We rent camera drones to film crews, and the current ones come back with cracked arms and bent legs. I want our own: a folding hexacopter, 900 mm across opposite rotor axes, with landing legs that swing up out of the shot. We'd build 3,000 a year. It has to lift 3.1 kg of gimbal and camera and hover loaded for 15 minutes on about 1,000 W. The packs are the ones we already stock: 22.2 V, 12 Ah, 185 x 70 x 70 mm, 1.55 kg, and crews must be able to swap them without tools. Keep it under 10 kg at takeoff so one person can lift it.

The gimbals hang on four M3 screws that run fore and aft, 170 mm apart across and 115 mm along. Leave at least 240 mm from those screws to the ground. Rotor buzz mustn't reach the picture. The legs should come up to level within 5 seconds. Crews drop these things, so a flat landing at twice the takeoff weight mustn't hurt the legs or whatever moves them. Folded, it must go into a case 650 x 600 x 600 mm inside, with no tools and nothing loose to lose. It works outdoors in dry, dusty weather.

Our own technicians do the repairs, and a broken arm should be changed with hand tools in half an hour. We're a plastics and light-metal shop with a small assembly crew, and we have no way of making or cutting carbon fibre, so don't count on it.

## Design

## What the machine must carry

I budget 5.1 kg for the aircraft with its pack. With 3.1 kg of payload it takes off at 8.2 kg, so each rotor holds 8.2 × 9.81 / 6 = 13.4 N in hover. I expect up to 25 N from each at full power, still to be tested.

I size the landing at the brief's limit: 10 kg × 9.81 × 2 = 196 N, so about 100 N on each leg and 50 N at each end of a skid.

## Four choices that set the layout

| Question | Taken | Alternative | Why it loses |
|---|---|---|---|
| How arms fold | down, beside the legs | sideways, in their own plane | pod ends lie √(151² + 336²) = 368 mm from the centre, 737 mm across; the case has 650 |
| Rotor diameter | 428 mm | 380 mm | hover power goes with 1/diameter: 1,126 W, and 266 Wh lasts 14 min |
| What holds a leg down | linkage past dead centre | servo straight on the leg | landing puts 15.4 N m on the leg; the servo stalls at 2.4 N m |
| Where the pack sits | on the camera's sprung frame | on the hub | 1.55 kg less sprung mass raises its natural frequency by about a fifth |

The discs of neighbouring rotors clear each other by about 22 mm, so 428 mm is close to the largest that fits. Ideal hover power is 13.4^1.5 / √(2 × 1.2 × 0.144) = 83 W per rotor. If half the input is lost, six rotors take 1,000 W.

## An arm that folds and cannot flap

Two 2 mm decks, 42 mm apart, make a box. Pairs of cast cheeks between them hold each arm on one M4 screw, 151 mm from the centre. The pivot lies 20 mm below the tube's axis, so thrust presses the arm's back against the cheeks: 25 N × 303 mm = 7.6 N m, or about 260 N at the top of the contact, 29 mm above the pivot. The lock carries only the arm's weight, about doubled in a hard landing. A knob turns 60° and hooks over a lug on the root. A sprung ball clicks in when it is locked, and the knob stays on the aircraft.

The arm tube is 27 mm with a 0.8 mm wall. At the root's mouth it sees 25 × 267 / 419 mm³ = 16 MPa. With a modulus near 7 GPa it bends about 4 mm at full thrust. Aluminium would be far stiffer but adds about 23 g per arm; I accept the bend.

The two side arms fold 80° and rest on rubber rings on the legs. The other four fold 90°.

## Legs that land hard on a small servo

Each leg leans 24°, so its skid stands 154 mm outboard of the pivot. Landing gives 100 N × 0.154 m = 15.4 N m. The links act 39 mm from the pivot and share about 400 N in compression. The crank stands 6° past dead centre, so this force presses it on a stop screw with about 86 N and bypasses the servo.

With the leg up, crank and link have folded past the other dead centre and the cranks rest on a rib of the retract base. The servo can therefore be switched off once the leg is up. While the leg is down the gear board keeps it on, to help hold the crank against a side load.

A raised leg weighs on its pivot with about 0.53 N m (estimate). The crank turns 135° for 70° of leg, so it needs at most about 0.27 N m on average and 0.64 N m midway, where the leg turns 1.4° for each degree of crank, against 0.8 N m rated. A spring helps.

The leg tube, 27 × 1 mm, sees 41 N × 319 mm / 512 mm³ = 26 MPa at its socket. The skids, 17 × 2 mm, are sized for a landing on one end: 100 N × 215 mm / 317 mm³ = 68 MPa. Walls of 1 mm would save about 60 g but see 113 MPa.

## Motor and propeller

In hover a motor draws 167 W, a third of its 500 W. The torque this takes is still to be tested against the rated 0.5 N m. A fan cast into the cap cools the windings. Two 684 bearings carry the shaft, and a clip and shim pass the thrust to the lower one.

Blades fold on 5 mm pins held at both ends. At the unloaded 8,880 rpm a 13.6 g blade pulls with 0.0136 × 0.093 × 930² = 1,100 N, half of it in each shear plane. Where the pin is tapped 12.4 mm² remain, so it sees 44 MPa.

## A steady camera

Camera and pack hang on two 12 mm rods, carried by twelve hollow silicone balls. They should sag about 0.7 mm at the front, which means √(9.81 / 0.0007) / 2π = 19 Hz, to be tested. The motors also stand in rubber, four dampers each.

The pack sits aft but does not fully balance the camera. The centre of mass lies about 18 mm forward, and each of the four fore and aft rotors carries about 0.9 N more or less than its share.

## Materials and processes

| Pieces | Material | Process, and what it asks of the shape |
|---|---|---|
| Decks, top ring, retract plates, links, damper plates, tray | phenolic laminate | routed; flat, with inside corners a cutter can reach |
| Arms, legs, skids, rails, rods, mast | phenolic laminate | sawn tube; clamps and sockets go round it |
| Arm roots, pods, tees, blades, knobs | PA6-GF30 | moulded; draft, even walls, few slides |
| Cheeks, hangers, motor bases and caps, leg sockets, clamps | aluminium A380 | die-cast; bores, seats, slits and threads are cut afterwards |
| Retract bases | aluminium 6061-T6 | extruded; stop rib and screw seats lie in the profile |
| Cranks, servo brackets | aluminium 6061-T6 | milled; 4 of each kind or fewer per aircraft |
| Shafts and pins | stainless steel | turned or headed; motor shafts and blade pins are ground |
| Dampers, bumpers, caps | silicone | pressed; stripped off their cores |

At 18,000 arms a year the moulds are worth having. Plates are routed, since flat sheet needs no mould. Stators, magnets, bearings, servos, avionics and screws are bought.

## Wires through a folding joint

Each arm's AWG14 pair and signal pair run inside the tube, with slack there for the fold. They are tied in the pod and to the lower deck, so the solder joints bear no pull. The wire is good for 28 A; a motor at full power takes 22.5 A. The pack plugs in behind the hub with two bullets rated at 150 A.

The flight controller is still to be set to land with a fifth of the pack left, and to keep the motors locked after plugging in until the pilot arms them by radio. The bullets lie inside the ring of propellers, so the pilot disarms the motors and the crew waits until they stand still before reaching in. A bullet is pulled before any other work there.

## Assembly and repair

Arms, propellers, retracts and gimbal frame are built on the bench. The hub starts with the lower deck, then takes retracts, power board, gimbal frame, legs and arms. Cover, top ring and top deck close it, and the pack is strapped in last.

To change an arm, lay the top deck aside on its cable (six screws), pull the supply plugs and a taped cable off the hub cover, lift it (four screws), free two terminals, a plug and a cable tie, and draw the M4 pivot screw. The knob stays in its ring.

## Check against the brief

| Target | Verdict |
|---|---|
| 900 mm across rotor axes | met: 900 mm level at the discs. The arms rise 3.5°, so 299 mm from pivot to motor would give only 892 mm; they have 303 mm |
| 3.1 kg payload | to be tested; 150 N of expected thrust against 80 to 90 N of weight |
| Under 10 kg | expected, but to be weighed: 8.2 kg by budget; adding up pieces and wiring gives nearer 9.1 kg |
| 15 min on 1,000 W | missed: the whole pack lasts 16 min at 8.2 kg, but 14 min and about 1,170 W at 9.1 kg; landing with a fifth left makes that 13 and 11 min |
| Stocked pack, no tools | met: two hook-and-loop straps, two bullets |
| Gimbal screws 170 x 115 mm, 240 mm clear | met: 272 mm to the ground |
| No rotor buzz in the picture | to be tested |
| Legs to level | met: just above level; that takes 90 − 24 = 66° and the leg turns 70° |
| Within 5 s | to be tested; the gear board's firmware is still to be written |
| Flat landing at twice the weight | to be tested; 34 MPa in the skids is the highest tube stress |
| Case 650 x 600 x 600 mm | met: about 583 x 502 x 511 mm, legs down |
| No tools, nothing loose | met for the aircraft; folding round a fitted gimbal is to be tested |
| Arm changed in half an hour | to be tested |
| Dry, dusty weather | to be tested; the motors are open and unsealed |

Trade-offs, of which I accept only the first as it stands:

- Laminate without carbon costs weight and stiffness, and flight time suffers first; the missed 15 min stay open, as point 4 below.
- A landing on one end of a skid doubles its stress to about 68 MPa and may break it. Skid and tee come off together with one clamp screw.
- A side load on a leg can draw the crank toward dead centre. The servo resists while the pack is plugged in, and the aircraft's weight puts the crank back, unless it has slipped past: then the leg folds and the aircraft tips.
- There is no main fuse and no stop button. The pack's own protection is the only automatic cut-out for the motors' supply, and the pilot disarms by radio.

Four things hold up the release:

1. Fuse the pack's plus lead against fire; the model that follows doesn't have this fuse yet. Its place and rating are to be worked out: it must carry 6 × 22.5 = 135 A until the pack is empty and 6 × 38 = 228 A, the controllers' limit, for seconds, or it drops the aircraft. The pack is rated for only 15 × 12 = 180 A: find out at what current its protection trips, or limit the controllers to 27 A each, since the other circuits are fused for 15 A together.
2. Test that the servos don't overheat against the stop screws while the legs are down, and that the cranks hold against a side load, with the pack unplugged too.
3. Test a landing on one end of a skid.
4. Ask the buyer: will 11 min do, or 13 min with 2.2 kg of payload?

design.py (build123d, millimetres) builds the pieces and their assembly, and ends with product, the parts list, where each made piece names the folder of its shop programs. Its other words: bodies: what moves as one, the first standing still; joins: how the copies of a body hold; joints: a tree, each at 0 in the pose drawn; stops: copies that meet at the end of a range; loops: pins that close a linkage; followers: pushed along until they touch; springs: their two ends; order: each copy with the way it comes from, and how far; show: about six seconds of the product at work; limbs: a latch, tab or flap that bends as part of its piece; carries: the load of its use; yearly: how many are made in a year; spec: the ratings, loads, sizes and flows of such a product; drives: what moves each axis; tools: tool points with their payload; balances: it walks, flies, swims or balances; harnesses: wires and cables with their ends, holds and runs, cut to length. Part 1 of 3:

FILE: design.py
"""Folding hexacopter of 900 mm wheelbase with retracting legs. The nose points to -y."""

import functools
import math
from collections import defaultdict, namedtuple

from build123d import *


# ---------------------------------------------------------------- sizes
PLATE = 2
DRAFT, CAST_DRAFT, CAST_STOCK = 0.6, 2.5, 0.5
PITCH = {2.5: 0.45, 3: 0.5, 4: 0.7}
FREE = {2.5: 2.7, 3: 3.2, 4: 4.2}
BOND = 0.2  # play of a bonded seat, on the diameter
STRETCH = 0.3  # by which rubber is tight on or in a tube, on the radius

# Hub
ARMS = (240, 300, 0, 60, 120, 180)  # bearings of arms 1 to 6
DECK_Z, DECK_GAP = 411, 42
FLOOR_Z = DECK_Z + PLATE
ROOF_Z = FLOOR_Z + DECK_GAP
TOP_Z = ROOF_Z + PLATE
DECK_TAB_R, RING_TAB_R, RING_R, STAR_R = 148, 146, 128, 104
POST_R, POST_D, POST_FOOT_D = 84, 5, 7.5
DECK_WINDOW = ((74, 25, 3), (95, 25, 3), (98, 41, 4), (85, 64, 4), (67, 70, 3), (58, 54, 3))
DECK_SLOTS = ((18, -102, 20), (17, -91, 16), (16, -81, 10))  # middle and length of the tie slots
STAR_SPOKE = ((61, 21, 8), (95, 11, 6), (112, 16))
STAR_SLOT = (46.5, 49, 6)
LEAD_HOLE = (44, 36, 16)  # for the battery leads
LOOM_HOLE = (-30, 26, 10)  # for the command plug
CENTRE_WINDOW = (0, 84, 36)  # under the power board
TIE_SLOT, TIE_SPAN, LOOM_TIE_R, LEAD_TIE = (6, 3.6), 10, 104, (24, 114)  # cable ties of the arm looms and battery leads
COVER_D, COVER_H, COVER_WALL = 144, 16, 1.5
INSULATOR_D, INSULATOR_T, INSULATOR_HOLE = 140, 0.5, 11  # film between the power board and the deck
BOARD_T, NUT_H, STANDOFF_H = 1.6, 2.4, 10
POWER_BOARD_D, POWER_BOARD_Z = 138, FLOOR_Z + INSULATOR_T + NUT_H
BOARD_TOP = POWER_BOARD_Z + BOARD_T
BOARD_SCREWS = [(sx * 48, sy * 28) for sx in (1, -1) for sy in (1, -1)]
BATTERY_PITCH, BATTERY_HOLE = 18, 5.4
BATTERY_PADS = [(s * BATTERY_PITCH / 2, LEAD_HOLE[0]) for s in (-1, 1)]  # plus and minus
TERMINAL_R, TERMINAL_Y, TERMINAL_H, RING_T = 50, 9, 3, 0.8  # an arm's two screw terminals
TERMINAL_PINS = [(sx * 2.93, sy * 2.93) for sx in (1, -1) for sy in (1, -1)]
AUX_SOCKETS = ((30, -18), (-30, -18))  # XT30
MAIN_SOCKET = (0, -62)  # XT60
CABLE_GATE = (25, 13)  # notch for an arm's cables in the cover

# Arm hinge and lock
PIVOT_R, PIVOT_Z, RISE, FOLD = 151, 418, 3.5, 90
SIDE_FOLD = 80  # the side arms rest on the legs' rubber rings; with the legs off they fold as far as the others
CHEEK_T, CHEEK_Y, CHEEK_L = 5, 15, 27
CHEEK_SCREWS = (-23, -8)
EAR_R = PIVOT_Z - FLOOR_Z
KNOB_R, KNOB_TURN, KNOB_H, KNOB_LIFT = 131, 60, 18, 4
HOOK_R, FAN_R = 22.3, 28
SPIGOT_D, SPIGOT_L, KEY_R, KEY_D = 5.6, PLATE + 0.25, 3.8, 2.4
DETENT_X, DETENT_HOLE, DETENT_DEPTH, BALL_D = -9.5, 2, 11, 3
BALL_Z = math.sqrt(BALL_D**2 - DETENT_HOLE**2) / 2
DETENT_SPRING = (2.8, 0.4, DETENT_DEPTH - BALL_Z - BALL_D / 2)  # outside, wire, fitted length
DETENT_COILS, DETENT_FREE = 9, 11.5  # presses the ball with 5.6 N

# Arm, from its pivot: x along the tube
TUBE_D, TUBE_WALL, SOCKET_D, TUBE_Z = 27, 1, 31, 20
ARM_L, ARM_WALL, TUBE_START, TUBE_L = 303, 0.8, 3, 260  # 900 mm between opposite axes, level at the discs
ROOT_L, TONGUE_R, ROOT_RIVET, POD_RIVET = 36, 4.5, 18, 252
POD_D, POD_WALL, POD_Z, POD_MOUTH = 66, 2.3, 10, -66
POD_TIE_X, POD_TIE_SLOT, WAY_FLOOR = -37.5, (3.2, 2), POD_Z + 1.4  # a tie takes the loom's pull off the solder joints
LUG_AT, LUG_D = 24, 10
LUGS = [(sx * LUG_AT, sy * LUG_AT) for sx in (1, -1) for sy in (1, -1)]
# Motor and carrier float in rubber on four flanged sleeves; speed controller and heat sink are fast to the pod
DAMPER_D, DAMPER_FLANGE, DAMPER_GAP = 7, (9, 1.1), 0.9
DAMPER_SLEEVE = (5.5, TUBE_Z - POD_Z + 2 * DAMPER_GAP)  # shank and its length
PIN_HEAD, PIN_KEY, PIN_THREAD = (9, 1.2), (2.5, 2.2), 7  # flange, hexagon socket and M3 thread of sleeves and blade pins
CARRIER_Z = TUBE_Z + DAMPER_GAP
ESC_D, ESC_SCREWS = 57, ((0, 24.5), (0, -24.5))
SUPPLY_PITCH, SUPPLY_HOLE, PHASE_HOLE = 7.8, 2.5, 1.75
ESC_SUPPLY, ESC_COMMAND, LAMP_R = (-20.5, 0), (-16, 0), 25
SINK_H, SINK_WALL, FIN_H = 5, 1.2, 2.8
PAD, PAD_X, PAD_GAP = (15, 38, 1), 4, 0.8  # soft thermal pad under the transistors

# Motor, from the underside of its base
BELL_D, FLUX_WALL, FLUX_Z, FAN_Z, BELL_TOP = 50, 1.25, 4.5, 24, 30
FLANGE_T, BOSS_D, BOSS_H, BOSS_BORE = 4, 14, 21, 7.6
STATOR_D, STATOR_H, STATOR_Z, SLOTS, POLES, AIR_GAP = 41, 14, 6.5, 24, 22, 0.5
COIL_END, LEAD_R, LEAD_PITCH = 1.8, 17, 5.4
BEARING = (4, 9, 4)  # 684
BEARING_SEAT = BEARING[1] - 0.01  # N7
SHAFT_D, SHAFT_Z, SHAFT_TOP, SHIM, PRESS = 4, -2.5, 33, 0.5, 0.02
GROUND_D = SHAFT_D - 0.01  # the shaft is pushed through its bearings by hand
CLIP_GROOVE, CLIP_T, GROOVE_W = 3.2, 0.6, 0.7  # DIN 6799 3.2
CAP_SPIGOT_Z = BOSS_H + SHIM
CAP_SPIGOT_D = BELL_D - 2 * FLUX_WALL - 0.04
MOUNT_R, VENT_W, FAN_SLOT = 12.5, 8, 7.5

# Propeller
BLADE_R, PROP_SCREW, ADAPTER_T, BLADE_COVER_T = 26, 10, 3.5, 2.5
BLADE_FOLD = (-122, 122)  # back and forward, until the blade meets the middle post
YOKE_L, YOKE_POST_L = 2 * BLADE_R + 14, 2 * PROP_SCREW + 8
BLADE_ROOT_W, BLADE_ROOT_T, BLADE_ROOT_L, BLADE_NECK_W = 18, 7, 21, 15
# A blade swings on a ground pin that adapter and cover hold in double shear; a light curved spring sets its friction
BLADE_PIN_D, BLADE_WASHER, YOKE_RECESS = 5, (10, 2.35, SHIM), 9.6
BLADE_SPRING_T, BLADE_SPRING_H = 0.2, 0.7  # 1.2 high when free, so it presses with 14 N
POST_H = (BLADE_ROOT_T + 2 * SHIM + BLADE_SPRING_H) / 2
YOKE_TOP = ADAPTER_T + 2 * POST_H + BLADE_COVER_T
PIN_SEAT = PIN_HEAD[1] + 0.1
BLADE_PIN = (BLADE_PIN_D - 0.02, YOKE_TOP - SHIM - PIN_SEAT)
# span, leading and trailing edge across, their heights, thickness: a pitch of 5.2 inches
BLADE_ROWS = ((28, 10, -22, 5.5, -3, 3.4), (74, 9.1, -17.7, 5.6, 0, 2.8), (134, 8, -12, 4.7, 2, 2), (188, 7, -7, 4.2, 2.8, 1.5))

# Retract; the leg is drawn from its pivot and hangs along -z
RAIL_X, RAIL_Z, RAIL_D, RAIL_L = 77, 396, 12, 220
LEG_Z, SPLAY, LEG_L = 361, 24, 379
OVER_CENTRE, STOP_AT, STOP_D = 6, 21, 5.5  # the lower stop is a screw's head beside the crank
BASE_TOP, BASE_W, BASE_END, BASE_WALL, PLATE_END = 404, 51, 140, 1.7, 143
BASE_PAD, BASE_LIP, STOP_RIB = (125, 146), 5, 1.5  # seat under the side arm's cheeks; the cranks' upper stop
BASE_SCREWS = ((92, 400), (137, 400))
SPACERS, SPACER_D = ((117, 15), (117, -15)), 14
CRANK_AXIS, CRANK_L, CRANK_T, CRANK_Y, CRANK_HUB_D, CRANK_HUB_L = (124, 362), 27, 4, 21, 9.9, 7
LINK_PIN, LINK_T, LINK_Y, PIN_D = (-18.5, -51), 3, 17.5, 4
PIN_GROOVE_Y, PIN_L, LINK_PIN_D = LINK_Y + LINK_T + 0.1, 45, PIN_D - 0.03
KNEE_D, CRANK_PIN_D = 5, 6  # the crank pin's journals and its middle
LEG_SHAFT_D, YOKE_W = 7, 20
LEG_START, LEG_MOUTH, LEG_END, LEG_SOCKET_D = 35, 60, 367, 33
TEE_MOUTH, TEE_D = 34, 22
SKID_D, SKID_WALL, SKID_L, BUMPER_D, BUMPER_L, BUMPER_DEPTH = 17, 2, 490, 29.6, 38, 32
COLLAR_AT, COLLAR_H, EYE_X = 152, 7, 21
LEG_RING_AT, LEG_RING = 304, (35, 4.5, 14)
ANCHOR = (100, 393)  # upper end of the spring's rope
SERVO, SERVO_X, SERVO_Y, SERVO_TAB_Y, SERVO_TAB_T = (40, 38, 20), -10, 56, 65, 2.5  # standard servo, with eyelets in its tabs
SERVO_HOLES, SPLINE_D, SPLINE_L, SPLINE_TEETH, OUTPUT_L = (48, 10), 5.9, 4.5, 25, 10
CHIP_ROOM, HORN_WEB = 1, 2  # behind the spline, and under its centre screw
CRANK_ENDS, CRANK_BORE, SERVO_HUB_L = (6.5, 5), 6.5, SERVO_Y - CRANK_Y - 1
CRANK_SWEEP = CRANK_L + 4  # the crank's tip passes inside the heads of the servo brackets' screws
GEAR_BOARD, GEAR_BOARD_AT, GEAR_HOLES, GEAR_SPACER = (56, 19), (115.5, 385), ((24.3, -5.5), (-24.3, 5.5)), 3
GEAR_ROOM, GEAR_BUTTON, GEAR_LAMP = 6, (24.5, 5.5), (24.5, 1)
GEAR_PORTS = ((-16.5, 0), (-8.5, 0), (-23.8, -3.8), (-0.8, 0))  # left servo, right servo, command, supply

# Gimbal frame
HANGER_Y, HANGER_T, KNEE_Z, FOOT_X, FOOT_Z = 103, 10, 350, (93, 130), 299
FOOT_SCREWS, FOOT_H, HANGER_WALL, HANGER_DRAFT = (96.5, 126.5), 8, 1.6, 1.5
ROD_X, ROD_Z, ROD_L, CLAMP_SCREW, CLAMP_HALF, CLAMP_W, CLAMP_GAP = 63, 301, 312, 9.5, 13, 8, 0.4
BAR_Y, TRAY_BAR_Y, STRAP_Y, BAR_TOP = 137, 50, -22, 8
TRAY_Z = ROD_Z + BAR_TOP
DAMPERS, DAMPER_NECK, DAMPER_PLATE = ((100, 117), (120, 117), (111, 145)), 8, 3
BULB_D, BULB_WALL, BULB_BORE = 15, 1.8, 5.6  # a damper is a hollow ball of 50 Shore A
GIMBAL_SCREW = (22, 29)  # out and down from the rod
TRAY_SCREW_X, CAP_WAIST = 41, 3
BATTERY, BATTERY_Y, STRAPS = (70, 185, 70), -30, (72, 116)

# Mast and avionics
MAST_D, MAST_PIVOT, MAST_FOLD = 5, (12, 8), 90
CATCH_ROOT, CATCH_Z, CATCH_TOP, CATCH_D, CATCH_GRIP = 19, 32, 36, 3, 0.7  # two fingers whose nubs snap behind the upright mast
MAST_START, MAST_SLEEVE, MAST_END, SEAT_H = 31, 51, 178, 11
MAST_SCREWS = (-11.5, 27)
ANTENNA_D, ANTENNA_H = 67, 17
CONTROLLER, CONTROLLER_AT = (58, 15, 42), (91, 360)
PORTS = ((7, 14), (4, 7), (3, 0), (4, -7), (4, -14))  # pins and heights of the controller's JST GH sockets
POWER_UNIT, POWER_UNIT_AT = (43, 11, 32), (-93, 363)
IMU, IMU_Y = (31, 43, 29), 104

Hole = namedtuple("Hole", "at along d depth kind blind", defaults=("drill", False))
X, Y, Z = Vector(1, 0, 0), Vector(0, 1, 0), Vector(0, 0, 1)
UP = (Align.CENTER, Align.CENTER, Align.MIN)


# ---------------------------------------------------------------- helpers
def polar(r, angle):
    return r * math.cos(math.radians(angle)), r * math.sin(math.radians(angle))


def level(z):
    return Plane.XY.offset(z)


def upright(y):
    """The x-z plane at y; it looks toward -y."""
    return Plane.XZ.offset(-y)


def outline(*corners, on=Plane.XY):
    """A polygon from corners (u, v) or (u, v, radius)."""
    points = [c[:2] for c in corners]
    if sum(a[0] * b[1] - a[1] * b[0] for a, b in zip(points, points[1:] + points[:1])) < 0:
        points.reverse()
    with BuildSketch() as sketch:
        Polygon(*points, align=None)
        for u, v, radius in (c for c in corners if len(c) == 3):
            fillet(sketch.vertices().sort_by_distance((u, v, 0))[0], radius)
    return on * sketch.sketch


def discs(d, *centres, on=Plane.XY):
    with BuildSketch() as sketch:
        with Locations(*(centres or [(0, 0)])):
            Circle(d / 2)
    return on * sketch.sketch


def revolved(*corners):
    """A solid about z from corners (r, z) or (r, z, radius)."""
    with BuildPart() as part:
        revolve(outline(*corners, on=Plane.XZ), Axis.Z)
    return part.part


def both_sides(half):
    """Corners on +v, preceded by their mirror images."""
    return [(c[0], -c[1], *c[2:]) for c in half] + list(half[::-1])


def six_times(corners):
    turned = [(Vector(c[:2]).rotate(Axis.Z, a), c[2:]) for a in range(0, 360, 60) for c in corners]
    return [(p.X, p.Y, *radius) for p, radius in turned]


def pilot(hole):
    """Diameter and depth of the drill that goes before a tap."""
    return hole.d - PITCH[hole.d], hole.depth + 2 * PITCH[hole.d]


def bores(holes):
    """What the drills and taps take away."""
    solids = []
    for hole in holes:
        corners = [(0, 0), (hole.d / 2, 0), (hole.d / 2, hole.depth), (0, hole.depth)]
        if hole.blind:
            d, depth = pilot(hole)
            corners[3:] = [(d / 2, hole.depth), (d / 2, depth), (0, depth + 0.3 * d)]
        solids.append(Plane(hole.at, z_dir=hole.along) * revolved(*corners))
    return solids


def recess(sketch, amount, taper):
    """Pockets of a casting, with draft and rounded floors."""
    with BuildPart() as part:
        extrude(sketch, amount=amount, taper=taper)
        fillet(part.edges().group_by(Axis((0, 0, 0), sketch.faces()[0].normal_at() * amount))[-1], 0.6)
    return part.part


def tube(d, wall, length, holes=()):
    with BuildPart() as part:
        Cylinder(d / 2, length, align=UP)
        Cylinder(d / 2 - wall, length, align=UP, mode=Mode.SUBTRACT)
        if holes:
            add(bores(holes), mode=Mode.SUBTRACT)
    return part.part


# ---------------------------------------------------------------- hub
CHEEK_HOLES = six_times([(PIVOT_R + x, s * CHEEK_Y) for x in CHEEK_SCREWS for s in (1, -1)])
POST_HOLES = six_times([(POST_R, 0)])


def make_lower_deck():
    with BuildPart() as part:
        with BuildSketch():
            add(outline(*six_times(both_sides([(130, 31, 6), (DECK_TAB_R, 21, 2)]))))
            for sx in (1, -1):
                for sy in (1, -1):
                    add(outline(*[(sx * x, sy * y, r) for x, y, r in DECK_WINDOW]), mode=Mode.SUBTRACT)
                for x, y, length in DECK_SLOTS:
                    with Locations((sx * x, y)):
                        SlotOverall(length, 4, mode=Mode.SUBTRACT)
                add(discs(FREE[3], *[(sx * x, y) for x, y in SPACERS]), mode=Mode.SUBTRACT)
            for y, length, width in (LEAD_HOLE, LOOM_HOLE, CENTRE_WINDOW):
                with Locations((0, y)):
                    SlotOverall(length, width, mode=Mode.SUBTRACT)
            with Locations(*[Rot(0, 0, bearing) * Pos(LOOM_TIE_R, 0) for bearing in ARMS], *[Pos(s * LEAD_TIE[0], LEAD_TIE[1]) * Rot(0, 0, 90) for s in (1, -1)]):
                with GridLocations(0, TIE_SPAN, 1, 2):
                    SlotOverall(*TIE_SLOT, mode=Mode.SUBTRACT)
            add(discs(FREE[2.5], *CHEEK_HOLES, *POST_HOLES), mode=Mode.SUBTRACT)
            add(discs(FREE[3], *BOARD_SCREWS), mode=Mode.SUBTRACT)
        extrude(amount=PLATE)
    return part.part


def make_top_ring():
    with BuildSketch() as keyhole:  # takes the knob's spigot and limits its turn
        Circle(SPIGOT_D / 2 + 0.1)
        with BuildLine(mode=Mode.PRIVATE):
            track = CenterArc((0, 0), KEY_R, -KNOB_TURN / 2 + 1, KNOB_TURN - 2)
        SlotArc(track, KEY_D + 0.2)
    with BuildPart() as part:
        with BuildSketch():
            Circle(RING_R)
            with PolarLocations(0, 6):
                add(outline(*both_sides([(118, 33), (RING_TAB_R, 19, 2)])))
            Circle(STAR_R + 0.3, mode=Mode.SUBTRACT)
            with PolarLocations(KNOB_R, 6):
                add(keyhole.sketch, mode=Mode.SUBTRACT)
            with PolarLocations(KNOB_R + DETENT_X, 6):
                Circle(DETENT_HOLE / 2, mode=Mode.SUBTRACT)
            add(discs(FREE[2.5], *CHEEK_HOLES), mode=Mode.SUBTRACT)
        extrude(amount=PLATE)
    return part.part


def make_top_deck():
    with BuildPart() as part:
        with BuildSketch():
            add(outline(*six_times(both_sides(STAR_SPOKE))))
            Circle(STAR_R, mode=Mode.INTERSECT)
            with PolarLocations(STAR_SLOT[0], 6):
                SlotOverall(*STAR_SLOT[1:], mode=Mode.SUBTRACT)
            add(discs(FREE[2.5], *POST_HOLES, *[(0, y) for y in MAST_SCREWS]), mode=Mode.SUBTRACT)
            Circle(4, mode=Mode.SUBTRACT)  # for the antenna lead
        extrude(amount=PLATE)
    return part.part


def cheek_holes(side):
    edges = [Hole((x, 0, z), way, 2.5, 5.8, "tap", True) for x in CHEEK_SCREWS for z, way in ((-EAR_R, Z), (DECK_GAP - EAR_R, -Z))]
    return edges + [Hole((0, CHEEK_T / 2, 0), -Y, *((4, CHEEK_T, "tap") if side > 0 else (FREE[4], CHEEK_T)))]


def hinge_cheek(side, drilled):
    top = DECK_GAP - EAR_R
    with BuildPart() as part:
        with BuildSketch(Plane.XZ):
            add(outline((-CHEEK_L, -EAR_R), (0, -EAR_R), (0, 0), (-top * math.tan(math.radians(RISE)), top), (-CHEEK_L, top)))
            Circle(EAR_R)
        extrude(amount=CHEEK_T / 2, both=True)
        for corners in (((-24.5, 3.5), (-7.5, 3.5), (-24.5, 27)), ((-22, 28.5), (-4, 3.5), (-4, 28.5))):
            pocket = outline(*[(*c, 1.5) for c in corners], on=upright(side * CHEEK_T / 2))
            add(recess(pocket, side * 3, 6), mode=Mode.SUBTRACT)
        if drilled:
            add(bores(cheek_holes(side)), mode=Mode.SUBTRACT)
    return part.part


def make_plain_cheek(drilled=True):
    return hinge_cheek(-1, drilled)


def make_tapped_cheek(drilled=True):
    return hinge_cheek(1, drilled)


POST_TAPS = [Hole((0, 0, 0), Z, 2.5, 5, "tap", True), Hole((0, 0, DECK_GAP), -Z, 2.5, 5, "tap", True)]
POST_FOOT = ((POST_FOOT_D / 2, 0), (POST_FOOT_D / 2, 2), (POST_D / 2, 5))


def make_deck_post():
    with BuildPart() as part:
        add(revolved((0, 0), *POST_FOOT, *[(r, DECK_GAP - z) for r, z in POST_FOOT[::-1]], (0, DECK_GAP)))
        add(bores(POST_TAPS), mode=Mode.SUBTRACT)
    return part.part


def make_lock_knob():
    with BuildSketch() as fan:
        add(outline((0, -4), (32, -11.5), (32, 11.5), (0, 4)))
        Circle(FAN_R, mode=Mode.INTERSECT)
    with BuildPart() as part:
        with BuildSketch(level(KNOB_LIFT)):
            with Locations((7, 0)):
                SlotOverall(40.6, 7.6)
        extrude(amount=KNOB_H - KNOB_LIFT, taper=1)
        fillet(part.edges().group_by(Axis.Z)[-1], 1)
        with BuildSketch(level(KNOB_LIFT)):
            add(fan.sketch)
            Circle(5.2)
        extrude(amount=2.8)
        with BuildSketch(level(KNOB_LIFT)):  # the hook that holds the arm's lug
            add(fan.sketch)
            Circle(HOOK_R, mode=Mode.SUBTRACT)
        extrude(amount=-3)
        add(revolved((0, KNOB_LIFT), (5.2, KNOB_LIFT), (5.1, 0), (SPIGOT_D / 2, 0), (SPIGOT_D / 2, -SPIGOT_L), (0, -SPIGOT_L)))
        extrude(discs(KEY_D, polar(KEY_R, -KNOB_TURN / 2)), amount=0.2 - PLATE)
        extrude(discs(6.4, (DETENT_X, 0), on=level(KNOB_LIFT)), amount=0.3 - KNOB_LIFT, taper=1)
        extrude(discs(BALL_D + 0.3, (DETENT_X, 0)), amount=DETENT_DEPTH, taper=DRAFT, mode=Mode.SUBTRACT)
        extrude(discs(2.3, on=level(-3)), amount=11, mode=Mode.SUBTRACT)
        with BuildSketch(level(KNOB_H)):
            with Locations((-2, 0)):
                SlotOverall(9, 3.6)
        extrude(amount=-8, taper=1, mode=Mode.SUBTRACT)
        extrude(discs(3, (DETENT_X, 0), on=level(KNOB_H)), amount=-5, taper=1, mode=Mode.SUBTRACT)
        with BuildSketch(level(KNOB_LIFT)):
            with Locations((14, 0)):
                SlotOverall(16.4, 3.8)
        extrude(amount=12, taper=1, mode=Mode.SUBTRACT)
    return part.part


def make_detent_spring():
    return tube(*DETENT_SPRING)


def cover_room():
    """The hollow of the hub cover, with a gate for each arm's cables."""
    inner, half, high = COVER_D / 2 - COVER_WALL, CABLE_GATE[0] / 2, CABLE_GATE[1]
    with BuildPart() as part:
        add(revolved((0, 0), (0, COVER_H - COVER_WALL), (inner - 0.45, COVER_H - COVER_WALL, 1.5), (inner, 0)))
        for angle in ARMS:
            wall = Plane((*polar(inner - 4, angle), 0), x_dir=polar(1, angle + 90), z_dir=polar(1, angle))
            extrude(outline((-half - 1, 0), (half + 1, 0), (half, high, 2), (-half, high, 2), on=wall), amount=8)
    return part.part


def make_hub_cover():
    with BuildPart() as part:
        add(revolved((0, 0), (COVER_D / 2, 0), (COVER_D / 2 - 0.5, COVER_H, 3), (0, COVER_H)))
        add(cover_room(), mode=Mode.SUBTRACT)
        with BuildSketch(level(COVER_H - COVER_WALL - 0.5)):
            with Locations(*AUX_SOCKETS):
                RectangleRounded(13, 8, 1)
            with Locations(MAIN_SOCKET):
                RectangleRounded(18, 10.5, 1)
        extrude(amount=3, mode=Mode.SUBTRACT)
        extrude(discs(FREE[3], *BOARD_SCREWS), amount=COVER_H, mode=Mode.SUBTRACT)
    return part.part


def terminals(bearing):
    """Where an arm's plus and minus lugs are screwed down."""
    return [tuple(Vector(TERMINAL_R, s * TERMINAL_Y).rotate(Axis.Z, bearing))[:2] for s in (-1, 1)]


PLUG_WINDOW = [(sx * (LOOM_HOLE[1] / 2 - 3), LOOM_HOLE[0] + sy * LOOM_HOLE[2] / 2, 2) for sx, sy in ((-1, -1), (1, -1), (1, 1), (-1, 1))]


def make_board_insulator():
    with BuildPart() as part:
        with BuildSketch():
            Circle(INSULATOR_D / 2)
            add(discs(FREE[3], *BOARD_SCREWS), mode=Mode.SUBTRACT)
            add(discs(INSULATOR_HOLE, *BATTERY_PADS), mode=Mode.SUBTRACT)
            add(outline(*PLUG_WINDOW), mode=Mode.SUBTRACT)
        extrude(amount=INSULATOR_T)
    return part.part


def make_power_board():
    with BuildPart() as part:
        extrude(discs(POWER_BOARD_D), amount=BOARD_T)
        extrude(discs(FREE[3], *BOARD_SCREWS, *[at for bearing in ARMS for at in terminals(bearing)]), amount=BOARD_T, mode=Mode.SUBTRACT)
        with BuildSketch():
            with PolarLocations(TERMINAL_R, len(ARMS)):
                with Locations((0, TERMINAL_Y), (0, -TERMINAL_Y)):
                    add(discs(1.85, *TERMINAL_PINS))
        extrude(amount=BOARD_T, mode=Mode.SUBTRACT)
        extrude(discs(BATTERY_HOLE, *BATTERY_PADS), amount=BOARD_T, mode=Mode.SUBTRACT)
    return part.part


# ---------------------------------------------------------------- arm
SOCKET_R, RIVET_HOLE = SOCKET_D / 2, 3.1
TONGUE_W = 2 * CHEEK_Y - CHEEK_T - 0.4
ROOT_CORES = ((12.2, 8.6), (-12.2, 8.6))
ROOT_HOLES = [Hole((0, TONGUE_W / 2, 0), -Y, FREE[4], TONGUE_W)] + [Hole((ROOT_RIVET, s * SOCKET_R, TUBE_Z), Y * -s, RIVET_HOLE, 3.5) for s in (1, -1)]
POD_HOLES = [Hole((POD_RIVET - ARM_L, 0, TUBE_Z + SOCKET_R), -Z, RIVET_HOLE, 3.5)]
TUBE_HOLES = [Hole((0, s * TUBE_D / 2, ROOT_RIVET - TUBE_START), Y * -s, RIVET_HOLE, 2) for s in (1, -1)] + [Hole((-TUBE_D / 2, 0, POD_RIVET - TUBE_START), X, RIVET_HOLE, 2)]


def make_arm_tube():
    return tube(TUBE_D, ARM_WALL, TUBE_L, TUBE_HOLES)


def make_arm_root(drilled=True):
    foot = SOCKET_R - 0.3
    with BuildPart() as part:
        with BuildSketch(Plane.YZ):
            add(discs(SOCKET_D, (0, TUBE_Z)))
            add(outline((-SOCKET_R, TUBE_Z), (-foot, -TONGUE_R), (foot, -TONGUE_R), (SOCKET_R, TUBE_Z)))
        extrude(amount=ROOT_L)
        for s in (1, -1):  # room for the ears of the cheeks
            notch = outline((-1, -6), (EAR_R + 0.7, -6), (EAR_R + 0.4, EAR_R + 0.4, 5), (-1, EAR_R + 0.4), on=upright(s * TONGUE_W / 2))
            extrude(notch, amount=-s * 4, mode=Mode.SUBTRACT)
        # the sloping underside meets the lower deck when the arm hangs
        extrude(outline((0, -TONGUE_R), (ROOT_L, TONGUE_R), (ROOT_L, -6), (0, -6), on=Plane.XZ), amount=SOCKET_D, both=True, mode=Mode.SUBTRACT)
        extrude(outline((0, -TONGUE_R), (0, TONGUE_R), (-TONGUE_R, TONGUE_R, 4.2), (-TONGUE_R, -TONGUE_R, 4.2), on=Plane.XZ), amount=TONGUE_W / 2, both=True)
        with BuildPart(mode=Mode.SUBTRACT):  # pockets between ribs
            with BuildSketch(level(-TONGUE_R)):
                with Locations((20.5, 0)):
                    with GridLocations(14.2, 14, 2, 2):
                        RectangleRounded(12.6, 12.4, 1.5)
                with Locations((3.8, 0)):
                    with GridLocations(0, 5.4, 1, 4):
                        Rectangle(3.2, 2.6)
            extrude(amount=20, taper=1)
            with BuildSketch(level(-TONGUE_R)):
                with GridLocations(0, 5.4, 1, 4):
                    Rectangle(5, 2.6)
            extrude(amount=6.5, taper=1)
            extrude(discs(SOCKET_D - 0.2, (0, TUBE_Z), on=Plane.YZ), amount=ROOT_L, mode=Mode.SUBTRACT)
        extrude(discs(2.8, *ROOT_CORES, on=Plane.YZ), amount=5.5, taper=1, mode=Mode.SUBTRACT)
        extrude(outline((0.3, -4), (4.6, -4, 1), (4.6, 4, 1), (0.3, 4), on=level(TUBE_Z + 14)), amount=8.4, taper=DRAFT)  # lug for the knob
        gusset = outline((4, TUBE_Z + 14), (12, TUBE_Z + 14), (4, TUBE_Z + 19.3), on=Plane.XZ)  # ends just under the hook
        extrude(gusset, amount=2.5, both=True)
        seat = (TUBE_D + BOND) / 2
        add(Plane.YZ.shift_origin((0, 0, TUBE_Z)) * revolved((0, 0), (12.3, 0), (11.5, 1), (11.6, TUBE_START), (seat, TUBE_START), (seat + 0.3, ROOT_L - 0.4), (seat + 0.7, ROOT_L), (0, ROOT_L)), mode=Mode.SUBTRACT)
        if drilled:
            add(bores(ROOT_HOLES), mode=Mode.SUBTRACT)
    return part.part


def pod_outline():
    with BuildSketch() as sketch:
        Circle(POD_D / 2)
        add(discs(LUG_D, *LUGS))
        fillet([v for v in sketch.vertices() if abs(math.hypot(v.X, v.Y) - POD_D / 2) < 0.01 and abs(v.Y) > 1], 2)
    return sketch.sketch


def pod_bore():
    """The tube's seat and the cable way behind it"""
    seat, stop = (TUBE_D + BOND) / 2, TUBE_START + TUBE_L - ARM_L
    with BuildPart() as part:
        add(Plane.YZ.shift_origin((0, 0, TUBE_Z)) * revolved((0, POD_MOUTH), (seat + 0.65, POD_MOUTH), (seat + 0.25, POD_MOUTH + 0.4), (seat, stop),
                                                            (12, stop), (10.5, stop + 2.5), (0, stop + 3.5)))
        extrude(outline((-7, 0), (7, 0), (7, WAY_FLOOR), (-7, WAY_FLOOR), on=Plane.YZ.offset(stop)), amount=4, mode=Mode.SUBTRACT)  # saddle under the tie
        way = outline((-9, WAY_FLOOR, 1.5), (9, WAY_FLOOR, 1.5), (9, TUBE_Z + 2, 1.5), (-9, TUBE_Z + 2, 1.5), on=Plane.YZ.offset(stop))
        extrude(way, amount=13, taper=1)
    return part.part


def make_motor_pod(drilled=True):
    end, high = -POD_D / 2 - 0.5, TUBE_Z - POD_Z
    with BuildPart() as part:
        with BuildSketch(Plane.YZ.offset(POD_MOUTH)):
            add(discs(SOCKET_D, (0, TUBE_Z)))
            add(outline((-SOCKET_R, TUBE_Z), (-SOCKET_R + 0.2, 12), (-7, 4.4), (7, 4.4), (SOCKET_R - 0.2, 12), (SOCKET_R, TUBE_Z)))
        extrude(amount=end - POD_MOUTH)
        extrude(outline((end - 0.6, 3), (end, TUBE_Z), (end - 0.3, 27), (end - 5, 37), (end + 1, 37), (end + 1, 3), on=Plane.XZ), amount=SOCKET_D, both=True, mode=Mode.SUBTRACT)
        extrude(discs(POD_D, on=level(TUBE_Z)), amount=-high, taper=1)
        extrude(outline(*both_sides([(-42, 14), (-20, 24)]), on=level(TUBE_Z)), amount=-high, taper=1)
        extrude(discs(POD_D - 2 * POD_WALL + 0.2, on=level(POD_Z)), amount=high, taper=1, mode=Mode.SUBTRACT)
        extrude(discs(LUG_D, *LUGS, on=level(TUBE_Z)), amount=-high, taper=1)
        for s in (1, -1):
            pocket = outline(*[(x, s * y) for x, y in ((-38, 10.8), (-31, 10.8), (-28.6, 16), (-30, 17.2), (-38, 13.6))], on=level(POD_Z - 4))
            extrude(pocket, amount=high + 2, taper=DRAFT, mode=Mode.SUBTRACT)
        for x, y in ESC_SCREWS:  # bosses for the speed controller
            with BuildSketch(level(TUBE_Z)):
                with Locations((x, y + math.copysign(2.3, y))):
                    SlotOverall(10, 5.4, rotation=90)
            extrude(amount=BOARD_T - high, taper=1)
        extrude(discs(1.7, *ESC_SCREWS), amount=TUBE_Z, mode=Mode.SUBTRACT)
        extrude(discs(DAMPER_D, *LUGS, on=level(POD_Z)), amount=high, taper=DRAFT, mode=Mode.SUBTRACT)
        with BuildSketch(level(TUBE_Z - SOCKET_R - 0.5)):
            with Locations((POD_TIE_X, 0)):
                with GridLocations(0, TIE_SPAN, 1, 2):
                    RectangleRounded(*POD_TIE_SLOT, 0.5)
        extrude(amount=9, taper=1, mode=Mode.SUBTRACT)
        add(pod_bore(), mode=Mode.SUBTRACT)
        if drilled:
            add(bores(POD_HOLES), mode=Mode.SUBTRACT)
    return part.part


SINK_HOLES = [Hole((x, y, 0), -Z, FREE[2.5], SINK_H) for x, y in ESC_SCREWS]


def make_heat_sink(drilled=True):
    r, floor = POD_D / 2 - 0.5, SINK_WALL - SINK_H
    with BuildPart() as part:
        add(revolved((0, -SINK_H), (r - 0.1, -SINK_H, 1), (r, -FIN_H), (r - 2.4, -FIN_H), (r - 2.7, floor, 0.8), (0, floor)))
        with BuildSketch(level(-FIN_H)):
            for quarter in range(0, 360, 90):
                with PolarLocations(r - 1.2, 10, quarter - 31.5, 70):
                    Rectangle(2, 2.2)
        extrude(amount=FIN_H, taper=3)
        with Locations(*LUGS):  # end stops under the sleeves
            add(revolved((0, -SINK_H), (LUG_D / 2 - 0.4, -SINK_H, 0.6), (LUG_D / 2 - 0.2, -FIN_H), (0, -FIN_H)))
        extrude(discs(6.2, *ESC_SCREWS, on=level(floor)), amount=-floor, taper=3)  # bosses that clamp the board to the pod
        with BuildSketch(level(floor)):  # pedestal under the transistors, finned from below
            with Locations((PAD_X, 0)):
                RectangleRounded(PAD[0] + 1.5, PAD[1] + 1.5, 1.5)
        extrude(amount=-floor - PAD_GAP, taper=3)
        with BuildSketch(level(-SINK_H)):
            with Locations((PAD_X, 0)):
                with GridLocations(0, 5.4, 1, 7):
                    RectangleRounded(PAD[0] - 2, 4, 1.2)
        extrude(amount=SINK_H - PAD_GAP - SINK_WALL, taper=5, mode=Mode.SUBTRACT)
        extrude(discs(4, (LAMP_R, 0), on=level(-SINK_H)), amount=SINK_WALL + 0.1, mode=Mode.SUBTRACT)  # the lamp shines through
        if drilled:
            add(bores(SINK_HOLES), mode=Mode.SUBTRACT)
    return part.part


def make_speed_controller():
    with BuildPart() as part:
        extrude(discs(ESC_D), amount=BOARD_T)
        extrude(discs(FREE[2.5], *ESC_SCREWS), amount=BOARD_T, mode=Mode.SUBTRACT)
        extrude(discs(SUPPLY_HOLE, *[(ESC_SUPPLY[0], s * SUPPLY_PITCH / 2) for s in (1, -1)]), amount=BOARD_T, mode=Mode.SUBTRACT)
        extrude(discs(PHASE_HOLE, *[(LEAD_R, k * LEAD_PITCH) for k in (-1, 0, 1)]), amount=BOARD_T, mode=Mode.SUBTRACT)
    return part.part


def make_motor_damper():
    half, bore, (wide, thick) = (TUBE_Z - POD_Z) / 2, DAMPER_SLEEVE[0] / 2, DAMPER_FLANGE
    end = [(DAMPER_D / 2, half), (wide / 2, half), (wide / 2, half + thick), (bore, half + thick)]
    with BuildPart() as part:
        add(revolved(*[(r, -z) for r, z in end[::-1]], *end))
    return part.part


def pin_thread(length):
    return [Hole((0, 0, -length), Z, 3, PIN_THREAD, "tap", True)]


def flanged_profile(d, length):
    r, (wide, high) = d / 2, PIN_HEAD
    return [(0, high), (wide / 2 - 0.3, high), (wide / 2, high - 0.3), (wide / 2, 0), (r, 0), (r, 0.2 - length), (r - 0.2, -length), (0, -length)]


def flanged_pin(d, length):
    """A plain shank on a flange with a hexagon socket; its far end takes a screw."""
    with BuildPart() as part:
        add(revolved(*flanged_profile(d, length)))
        with BuildSketch(level(PIN_HEAD[1])):
            RegularPolygon(PIN_KEY[0] / 2, 6, major_radius=False)
        extrude(amount=-PIN_KEY[1], mode=Mode.SUBTRACT)
        add(bores(pin_thread(length)), mode=Mode.SUBTRACT)
    return part.part


def make_damper_sleeve():
    return flanged_pin(*DAMPER_SLEEVE)


MOUNT_SCREWS = [polar(MOUNT_R, a) for a in range(45, 360, 90)]
BASE_HOLES = [Hole((x, y, 0), Z, 3, FLANGE_T, "tap") for x, y in MOUNT_SCREWS]


def vents():
    """Cooling slots in carrier and motor base; the leads pass one of them"""
    with BuildSketch() as sketch:
        with PolarLocations(LEAD_R, 4):
            SlotOverall(17, VENT_W, rotation=90)
    return sketch.sketch


def make_motor_carrier():
    with BuildPart() as part:
        with BuildSketch():
            add(pod_outline())
            add(vents(), mode=Mode.SUBTRACT)
            add(discs(FREE[3], *LUGS, *MOUNT_SCREWS), mode=Mode.SUBTRACT)
            Circle(5, mode=Mode.SUBTRACT)
        extrude(amount=PLATE)
    return part.part


# ---------------------------------------------------------------- motor and propeller
def make_motor_base():
    seat, wide, boss = BEARING_SEAT / 2, BEARING[2], BOSS_D / 2 - 0.02
    with BuildPart() as part:
        add(revolved((seat + 0.3, 0), (BELL_D / 2, 0), (BELL_D / 2 - 0.2, FLANGE_T), (BOSS_D / 2 + 1, FLANGE_T), (BOSS_D / 2 + 1, STATOR_Z), (boss, STATOR_Z),
                     (boss, BOSS_H - 0.4), (boss - 0.4, BOSS_H), (seat + 0.3, BOSS_H), (seat, BOSS_H - 0.3), (seat, BOSS_H - wide),
                     (BOSS_BORE / 2, BOSS_H - wide), (BOSS_BORE / 2, wide), (seat, wide), (seat, 0.3)))
        extrude(vents(), amount=FLANGE_T, taper=5, mode=Mode.SUBTRACT)
        add(bores(BASE_HOLES), mode=Mode.SUBTRACT)
    return part.part


def make_stator():
    with BuildPart() as part:
        with BuildSketch():
            Circle(STATOR_D / 2)
            Circle(STATOR_D / 2 - 1, mode=Mode.SUBTRACT)
            with PolarLocations(STATOR_D / 2, SLOTS, 180 / SLOTS):
                Rectangle(4, 1.2, mode=Mode.SUBTRACT)
            with PolarLocations(16, SLOTS):
                Rectangle(8, 1.8)
            Circle(13)
            Circle(BOSS_D / 2, mode=Mode.SUBTRACT)
        extrude(amount=STATOR_H)
        with Locations((0, 0, STATOR_H / 2)):
            with PolarLocations(16.3, SLOTS):
                Box(5.8, 3.3, STATOR_H + 2 * COIL_END)
    return part.part


def make_magnet_ring():
    bore = STATOR_D / 2 + AIR_GAP
    with BuildPart() as part:
        with BuildSketch():
            Circle(BELL_D / 2 - FLUX_WALL - 0.03)
            Circle(bore, mode=Mode.SUBTRACT)
            with PolarLocations(bore, POLES):
                Rectangle(4.6, 2.2, mode=Mode.SUBTRACT)
        extrude(amount=STATOR_H)
    return part.part


def make_flux_ring():
    return tube(BELL_D, FLUX_WALL, FAN_Z - FLUX_Z)


CAP_HOLES = [Hole((s * PROP_SCREW, 0, BELL_TOP), -Z, 3, BELL_TOP - FAN_Z, "tap") for s in (1, -1)]
CAP_DISC_Z = BELL_TOP - 1.5


def make_fan_cap(machined=True):
    r, low = BELL_D / 2, CAP_SPIGOT_Z - CAST_STOCK
    with BuildPart() as part:
        add(revolved((r - 3.4, CAP_DISC_Z), (r - 2.9, low), (r - 0.25, low), (r, CAP_DISC_Z)))
        for angle in range(15, 360, 30):  # twelve air slots
            rim = Plane((*polar(r - 5, angle), 0), x_dir=polar(1, angle + 90), z_dir=polar(1, angle))
            extrude(outline((-FAN_SLOT / 2 - 0.5, low), (FAN_SLOT / 2 + 0.5, low), (FAN_SLOT / 2, CAP_DISC_Z), (-FAN_SLOT / 2, CAP_DISC_Z), on=rim), amount=6, mode=Mode.SUBTRACT)
        add(revolved((0, low), (2.6, low), (2.75, low + 1), (4.2, low + 1), (4.6, CAP_DISC_Z), (r, CAP_DISC_Z), (r - 0.1, BELL_TOP, 0.6), (0, BELL_TOP)))
        with BuildSketch(level(CAP_DISC_Z)):  # fan vanes
            with PolarLocations(18.5, 12):
                Rectangle(8.4, 1.7)
            add(discs(7, (PROP_SCREW, 0), (-PROP_SCREW, 0)))
        extrude(amount=FAN_Z - CAP_DISC_Z, taper=3.5)
        if machined:
            add(revolved((0, low), (r + 1, low), (r + 1, FAN_Z), (CAP_SPIGOT_D / 2, FAN_Z), (CAP_SPIGOT_D / 2, CAP_SPIGOT_Z), (0, CAP_SPIGOT_Z)), mode=Mode.SUBTRACT)
            extrude(discs(GROUND_D - PRESS), amount=BELL_TOP, mode=Mode.SUBTRACT)
            add(bores(CAP_HOLES), mode=Mode.SUBTRACT)
        else:
            extrude(discs(BELL_D - 2, on=level(BELL_TOP)), amount=CAST_STOCK, taper=10)  # the propeller's seat is faced
            add(revolved((0, low), (1.75, low), (1.25, BELL_TOP + CAST_STOCK), (0, BELL_TOP + CAST_STOCK)), mode=Mode.SUBTRACT)
    return part.part


def make_motor_shaft():
    r, groove = GROUND_D / 2, CLIP_GROOVE / 2
    with BuildPart() as part:
        add(revolved((0, SHAFT_Z), (r - 0.3, SHAFT_Z), (r, SHAFT_Z + 0.3), (r, -SHIM - GROOVE_W), (groove, -SHIM - GROOVE_W), (groove, -SHIM), (r, -SHIM),
                     (r, SHAFT_TOP - 0.3), (r - 0.3, SHAFT_TOP), (0, SHAFT_TOP)))
    return part.part


BLADE_PIVOTS = ((0, BLADE_R), (0, -BLADE_R))
ADAPTER_HOLES = ([Hole((x, y, ADAPTER_T), -Z, BLADE_PIN_D, ADAPTER_T, "ream") for x, y in BLADE_PIVOTS] + [Hole((0, 0, 0), Z, SHAFT_D + 0.1, 3)]
                 + [Hole((s * PROP_SCREW, 0, 0), Z, FREE[3], ADAPTER_T + POST_H) for s in (1, -1)])
BLADE_COVER_HOLES = ([Hole((x, y, BLADE_COVER_T), -Z, BLADE_PIN_D, BLADE_COVER_T, "ream") for x, y in BLADE_PIVOTS]
                     + [Hole((s * PROP_SCREW, 0, 0), Z, FREE[3], BLADE_COVER_T + POST_H) for s in (1, -1)])


def blade_yoke(thick, sunk, holes):
    """A windowed bar for two blades with half of the middle post; sunk: the depth of the recess at each pivot."""
    with BuildPart() as part:
        with BuildSketch():
            SlotOverall(YOKE_L, 14, rotation=90)
        extrude(amount=thick, taper=CAST_DRAFT)
        with BuildSketch():
            SlotOverall(YOKE_POST_L, 12)
        extrude(amount=thick + POST_H, taper=CAST_DRAFT)
        with BuildSketch(level(thick)):
            with Locations((0, 14), (0, -14)):
                SlotOverall(11, 7, rotation=90)
        extrude(amount=-thick, taper=5, mode=Mode.SUBTRACT)
        extrude(discs(YOKE_RECESS, *BLADE_PIVOTS), amount=sunk, taper=9, mode=Mode.SUBTRACT)
        with BuildSketch(level(thick + POST_H), mode=Mode.PRIVATE) as pocket:
            RectangleRounded(14, 7.6, 2)
        add(recess(pocket.sketch, 2.5 - thick - POST_H, 5), mode=Mode.SUBTRACT)
        if holes:
            add(bores(holes), mode=Mode.SUBTRACT)
    return part.part


def make_blade_adapter(drilled=True):
    return blade_yoke(ADAPTER_T, PIN_SEAT, drilled and ADAPTER_HOLES)


def make_blade_cover(drilled=True):
    return blade_yoke(BLADE_COVER_T, SHIM, drilled and BLADE_COVER_HOLES)


def make_blade_pin():
    return flanged_pin(*BLADE_PIN)


def aerofoil(x, lead, trail, z_lead, z_trail, thick):
    """A cambered section with a small land at each edge."""
    def skin(side):
        points = []
        for u in (0, 0.04, 0.12, 0.3, 0.5, 0.75, 1):
            swell = 2.6 * math.sqrt(u) * (1 - u) * (thick - 0.7) * (0.85 if side > 0 else 0.15)
            points.append(Vector(x, lead + (trail - lead) * u, z_lead + (z_trail - z_lead) * u + side * (0.35 + swell)))
        return points
    top, under = skin(1), skin(-1)[::-1]
    return Wire([Edge.make_spline(top, parameters=list(range(7))), Edge.make_line(top[-1], under[0]),
                 Edge.make_spline(under, parameters=list(range(7))), Edge.make_line(under[-1], top[0])])


@functools.cache
def make_blade_ccw():
    half, eye = BLADE_NECK_W / 2, BLADE_ROOT_W / 2
    neck = [Wire.make_polygon([(x, half, BLADE_ROOT_T - 0.8), (x, -half, BLADE_ROOT_T - 2), (x, -half, 1), (x, half, 2.2)]) for x in (eye, BLADE_ROOT_L)]
    with BuildPart() as part:
        root = outline(*both_sides([(-eye, eye, eye - 0.1), (BLADE_ROOT_L - 2, eye, eye - 1)]))
        extrude(root, amount=BLADE_ROOT_T)
        chamfer(part.edges().group_by(Axis.Z)[0] + part.edges().group_by(Axis.Z)[-1], 0.6)
        add(Solid.make_loft([*neck, aerofoil(*BLADE_ROWS[0])], ruled=True))
        add(Solid.make_loft([aerofoil(*row) for row in BLADE_ROWS]))
        with BuildSketch():  # cored out round the pivot's boss
            add(outline(*both_sides([(1.8 - eye, eye - 1.8, 7), (BLADE_ROOT_L - 4, eye - 1.8, 6)])))
            Circle(BLADE_WASHER[0] / 2, mode=Mode.SUBTRACT)
        extrude(amount=BLADE_ROOT_T / 2, taper=2, mode=Mode.SUBTRACT)
        extrude(discs(BLADE_PIN_D + 0.2), amount=BLADE_ROOT_T, mode=Mode.SUBTRACT)
    return part.part


def make_blade_cw():
    with BuildPart() as part:
        add(make_blade_ccw().mirror(Plane.XZ))
    return part.part


# ---------------------------------------------------------------- landing gear
LEG_PLACE = Pos(RAIL_X, 0, LEG_Z) * Rot(0, -SPLAY, 0)
# With the leg down the crank stands just past dead centre: landing loads press it on its stop and pass the servo by.
# A side load draws the crank toward dead centre, so the gear board keeps the servo on while the leg is down; it switches it off once the leg is up.
STRETCHED = (LEG_PLACE * Pos(LINK_PIN[0], 0, LINK_PIN[1])).position - Vector(CRANK_AXIS[0], 0, CRANK_AXIS[1])
CRANK_DOWN = math.degrees(math.atan2(STRETCHED.Z, STRETCHED.X)) + OVER_CENTRE
LINK_WAY = STRETCHED - (X * CRANK_L).rotate(Axis.Y, -CRANK_DOWN)

LINK_L, LINK_DOWN = LINK_WAY.length, math.degrees(math.atan2(LINK_WAY.Z, LINK_WAY.X))
CRANK_FLANK = math.degrees(math.acos((CRANK_ENDS[0] - CRANK_ENDS[1]) / CRANK_L))
CRANK_STOP = tuple(Vector(CRANK_AXIS) + Vector(CRANK_ENDS[0] + STOP_D / 2, -STOP_AT).rotate(Axis.Z, CRANK_DOWN + CRANK_FLANK))[:2]
# With the leg up the link has folded over the crank and past the other dead centre: the leg's weight presses the cranks on the base's rib.
CENTRES, FOLDED = Vector(RAIL_X, LEG_Z) - Vector(CRANK_AXIS), LINK_L - CRANK_L
FOLDED_ANGLE = math.degrees(math.acos((CENTRES.length**2 + FOLDED**2 - math.hypot(*LINK_PIN) ** 2) / (2 * CENTRES.length * FOLDED)))
UPPER_CENTRE = math.degrees(math.atan2(CENTRES.Y, CENTRES.X)) + FOLDED_ANGLE - 180
SERVO_TRAVEL = round(CRANK_DOWN - UPPER_CENTRE + OVER_CENTRE)
RIB_TIP, RIB_ROOT = [Vector(CRANK_AXIS) + Vector(CRANK_ENDS[0], along).rotate(Axis.Z, CRANK_DOWN - SERVO_TRAVEL - CRANK_FLANK) for along in (CRANK_L - 3.5, CRANK_L + 3.5)]

BASE_UNDER = BASE_TOP - 8
BASE_SECTION = ((69, BASE_TOP), (69, 392), (73, 388), (81, 388), (85, 392), (85, BASE_UNDER),
                (ANCHOR[0] - 1, BASE_UNDER), (ANCHOR[0] - 1, ANCHOR[1] - 3), (ANCHOR[0] + 1, ANCHOR[1] - 3), (ANCHOR[0] + 1, BASE_UNDER),
                (RIB_ROOT.X, BASE_UNDER), (RIB_ROOT.X, RIB_ROOT.Y), (RIB_TIP.X, RIB_TIP.Y), (RIB_TIP.X + STOP_RIB, RIB_TIP.Y), (RIB_TIP.X + STOP_RIB, BASE_UNDER),
                (BASE_END, BASE_UNDER), (BASE_END, DECK_Z - BASE_LIP), (BASE_PAD[1], DECK_Z - BASE_LIP), (BASE_PAD[1], DECK_Z), (BASE_PAD[0], DECK_Z), (BASE_PAD[0], BASE_TOP))
BASE_VOIDS = [[(a, low), (b, low), (b, high), (a, high)] for a, b, low, high in ((95, 114, BASE_UNDER + BASE_WALL, BASE_TOP - BASE_WALL), (131.5, 137, BASE_TOP, DECK_Z - BASE_WALL))]
# The base is screwed from below through the deck into the cheeks, which share the leg's moment between deck and top ring
CHEEK_BOLTS = [[(PIVOT_R + x, s * CHEEK_Y, z) for s in (1, -1)] for x, z in zip(CHEEK_SCREWS, (BASE_UNDER, DECK_Z - BASE_LIP))]
RETRACT_HOLES = ([Hole((RAIL_X, -BASE_W / 2, RAIL_Z), Y, RAIL_D + BOND, BASE_W)]
                 + [Hole((x, s * BASE_W / 2, z), Y * -s, 3, 7, "tap", True) for x, z in BASE_SCREWS for s in (1, -1)]
                 + [Hole((x, y, BASE_TOP), -Z, FREE[3], BASE_TOP - BASE_UNDER) for x, y in SPACERS]
                 + [Hole((x, y, DECK_Z), -Z, FREE[2.5], DECK_Z - z) for row in CHEEK_BOLTS for x, y, z in row]
                 + [Hole((RIB_TIP.X + STOP_RIB, 0, BASE_UNDER - 5.5), -X, 10, 4)]  # the rope rises into this notch
                 + [Hole((ANCHOR[0] + 1, 0, ANCHOR[1]), -X, 2.5, 2)])


def make_retract_base():
    with BuildPart() as part:
        with BuildSketch(Plane.XZ):
            add(outline(*BASE_SECTION))
            for void in BASE_VOIDS:
                add(outline(*void), mode=Mode.SUBTRACT)
        extrude(amount=BASE_W / 2, both=True)
        add(bores(RETRACT_HOLES), mode=Mode.SUBTRACT)
    return part.part


def make_retract_spacer():
    r, high = SPACER_D / 2, DECK_Z - BASE_TOP
    with BuildPart() as part:
        add(revolved((1.7, 0), (3.5, 0), (3.7, high - 2), (5, high - 2), (5.2, 0), (r, 0), (r - 0.15, high, 0.6), (1.6, high)))
    return part.part


SERVO_SCREWS = [(CRANK_AXIS[0] + SERVO_X + sx * SERVO_HOLES[0] / 2, CRANK_AXIS[1] + sz * SERVO_HOLES[1] / 2) for sx in (1, -1) for sz in (1, -1)]
BRACKET_ROOT = (2.8, 8.2)  # heights of a servo bracket's two screws over the crank's axis
ROOT_SCREWS = [(x, CRANK_AXIS[1] + z) for x, _ in SERVO_SCREWS[::2] for z in BRACKET_ROOT]
GEAR_SCREWS = [(GEAR_BOARD_AT[0] - x, GEAR_BOARD_AT[1] + y) for x, y in GEAR_HOLES]


def retract_plate(corners, screws):
    with BuildPart() as part:
        with BuildSketch():
            add(outline((67, BASE_TOP, 2), (70, 357, 6), (79, 352, 4), (90, 328, 4), *corners, (PLATE_END, BASE_TOP, 1)))
            add(discs(FREE[3], *BASE_SCREWS, (RAIL_X, LEG_Z)), mode=Mode.SUBTRACT)
            add(discs(RAIL_D + 0.3, (RAIL_X, RAIL_Z - 0.1)), mode=Mode.SUBTRACT)
            add(discs(CRANK_HUB_D + 0.2, CRANK_AXIS), mode=Mode.SUBTRACT)
            if screws:
                add(discs(FREE[2.5], *screws), mode=Mode.SUBTRACT)
                add(discs(FREE[3], CRANK_STOP), mode=Mode.SUBTRACT)
        extrude(amount=PLATE)
    return part.part


def make_front_plate():
    return retract_plate([(116, 332, 4), (133, 358, 6), (PLATE_END, 386, 6)], [])


def make_servo_plate():
    return retract_plate([(118, 332, 4), (PLATE_END, 362, 4)], ROOT_SCREWS + GEAR_SCREWS)


SERVO_BRACKET_W, SERVO_REACH = 7, SERVO_TAB_Y - BASE_W / 2 - PLATE
SERVO_BRACKET = ((0, 0), (8, 0), (8, 6.5, 3.5), (SERVO_REACH - 8, 6.5, 3.5), (SERVO_REACH - 8, -12), (SERVO_REACH, -12), (SERVO_REACH, 11), (0, 11))
SERVO_BRACKET_HOLES = ([Hole((0, 0, z), X, 2.5, 5, "tap", True) for z in BRACKET_ROOT]
                       + [Hole((SERVO_REACH, 0, s * SERVO_HOLES[1] / 2), -X, 2.5, 10.5, "tap") for s in (1, -1)])


def make_servo_bracket():
    with BuildPart() as part:
        extrude(outline(*SERVO_BRACKET, on=Plane.XZ), amount=SERVO_BRACKET_W / 2, both=True)
        add(bores(SERVO_BRACKET_HOLES), mode=Mode.SUBTRACT)
    return part.part


# 25-tooth servo spline, on the shaft and in the crank: a push fit
SHAFT_SPLINE, SPLINE = [[polar(d / 2 - 0.25 * (k % 2), k * 180 / SPLINE_TEETH) for k in range(2 * SPLINE_TEETH)] for d in (SPLINE_D, SPLINE_D + 0.03)]
SPLINE_PILOT, HORN_SEAT = 5.3, SERVO_HUB_L - SPLINE_L - CHIP_ROOM - HORN_WEB


def crank_outline():
    big, small = CRANK_ENDS
    (ax, ay), (bx, by) = polar(big, CRANK_FLANK), polar(small, CRANK_FLANK)
    with BuildSketch() as sketch:
        with BuildLine():
            ThreePointArc((ax, ay), (-big, 0), (ax, -ay))
            Line((ax, -ay), (CRANK_L + bx, -by))
            ThreePointArc((CRANK_L + bx, -by), (CRANK_L + small, 0), (CRANK_L + bx, by))
            Line((CRANK_L + bx, by), (ax, ay))
        make_face()
        Circle(CRANK_SWEEP, mode=Mode.INTERSECT)
    return sketch.sketch


def crank_with_hub(length, splined):
    with BuildPart() as part:
        extrude(crank_outline(), amount=CRANK_T)
        extrude(discs(CRANK_HUB_D), amount=length)
        extrude(discs(CRANK_BORE), amount=HORN_SEAT if splined else length, mode=Mode.SUBTRACT)
        if splined:
            extrude(outline(*SPLINE, on=level(length)), amount=-SPLINE_L, mode=Mode.SUBTRACT)
            extrude(discs(SPLINE_PILOT, on=level(length)), amount=-SPLINE_L - CHIP_ROOM, mode=Mode.SUBTRACT)
            extrude(discs(FREE[3]), amount=length, mode=Mode.SUBTRACT)
        extrude(discs(PIN_D - PRESS, (CRANK_L, 0)), amount=CRANK_T, mode=Mode.SUBTRACT)
    return part.part


def make_idle_crank():
    return crank_with_hub(CRANK_HUB_L, splined=False)


def make_servo_crank():
    return crank_with_hub(SERVO_HUB_L, splined=True)


def make_link():
    with BuildPart() as part:
        with BuildSketch():
            with Locations((LINK_L / 2, 0)):
                SlotCenterToCenter(LINK_L, 9)
            add(discs(KNEE_D + 0.1), mode=Mode.SUBTRACT)
            add(discs(PIN_D + 0.1, (LINK_L, 0)), mode=Mode.SUBTRACT)
        extrude(amount=LINK_T)
    return part.part


CRANK_PIN_END = ((CRANK_PIN_D / 2, LINK_Y - 0.2), (KNEE_D / 2, LINK_Y - 0.2), (KNEE_D / 2, CRANK_Y), (PIN_D / 2, CRANK_Y),
                 (PIN_D / 2, CRANK_Y + CRANK_T - 0.3), (PIN_D / 2 - 0.3, CRANK_Y + CRANK_T))


def make_crank_pin():
    """The cranks are pressed up to its shoulders, with a mandrel through both hubs that lines them up."""
    end = [*CRANK_PIN_END, (0, CRANK_Y + CRANK_T)]
    with BuildPart() as part:
        add(revolved(*[(r, -z) for r, z in end[::-1]], *end))
    return part.part


def make_link_pin():
    """Slides through the socket's lug by hand; a clip at each end keeps it."""
    r, groove = LINK_PIN_D / 2, CLIP_GROOVE / 2
    end = [(r, PIN_GROOVE_Y), (groove, PIN_GROOVE_Y), (groove, PIN_GROOVE_Y + GROOVE_W), (r, PIN_GROOVE_Y + GROOVE_W), (r, PIN_L / 2 - 0.3), (r - 0.3, PIN_L / 2), (0, PIN_L / 2)]
    with BuildPart() as part:
        add(revolved(*[(x, -z) for x, z in end[::-1]], *end))
    return part.part


LEG_SHAFT_TAPS = [Hole((0, 0, 0), Z, 3, 7, "tap", True), Hole((0, 0, BASE_W), -Z, 3, 7, "tap", True)]
JOURNAL_D = LEG_SHAFT_D - 0.06


def make_leg_shaft():
    with BuildPart() as part:
        Cylinder(JOURNAL_D / 2, BASE_W, align=UP)
        chamfer(part.edges().filter_by(GeomType.CIRCLE), 0.3)
        add(bores(LEG_SHAFT_TAPS), mode=Mode.SUBTRACT)
    return part.part


SLEEVE = (10, 1.25, (BASE_W - YOKE_W) / 2 - 0.3)


def make_leg_sleeve():
    return tube(*SLEEVE)


SLIT, SLIT_L, CLAMP_EAR = 1.6, 20, 5.8


def clamp_holes(middle, way):
    """A clearance hole in the first ear of a slit clamp and a thread in the second."""
    return [Hole(Vector(middle) - way * CLAMP_EAR, way, FREE[2.5], CLAMP_EAR - 0.6), Hole(Vector(middle), way, 2.5, CLAMP_EAR, "tap")]


LEG_CLAMP = (19.5, 0, 4.5 - LEG_MOUTH)
LUG_W = 2 * LINK_Y - 0.4
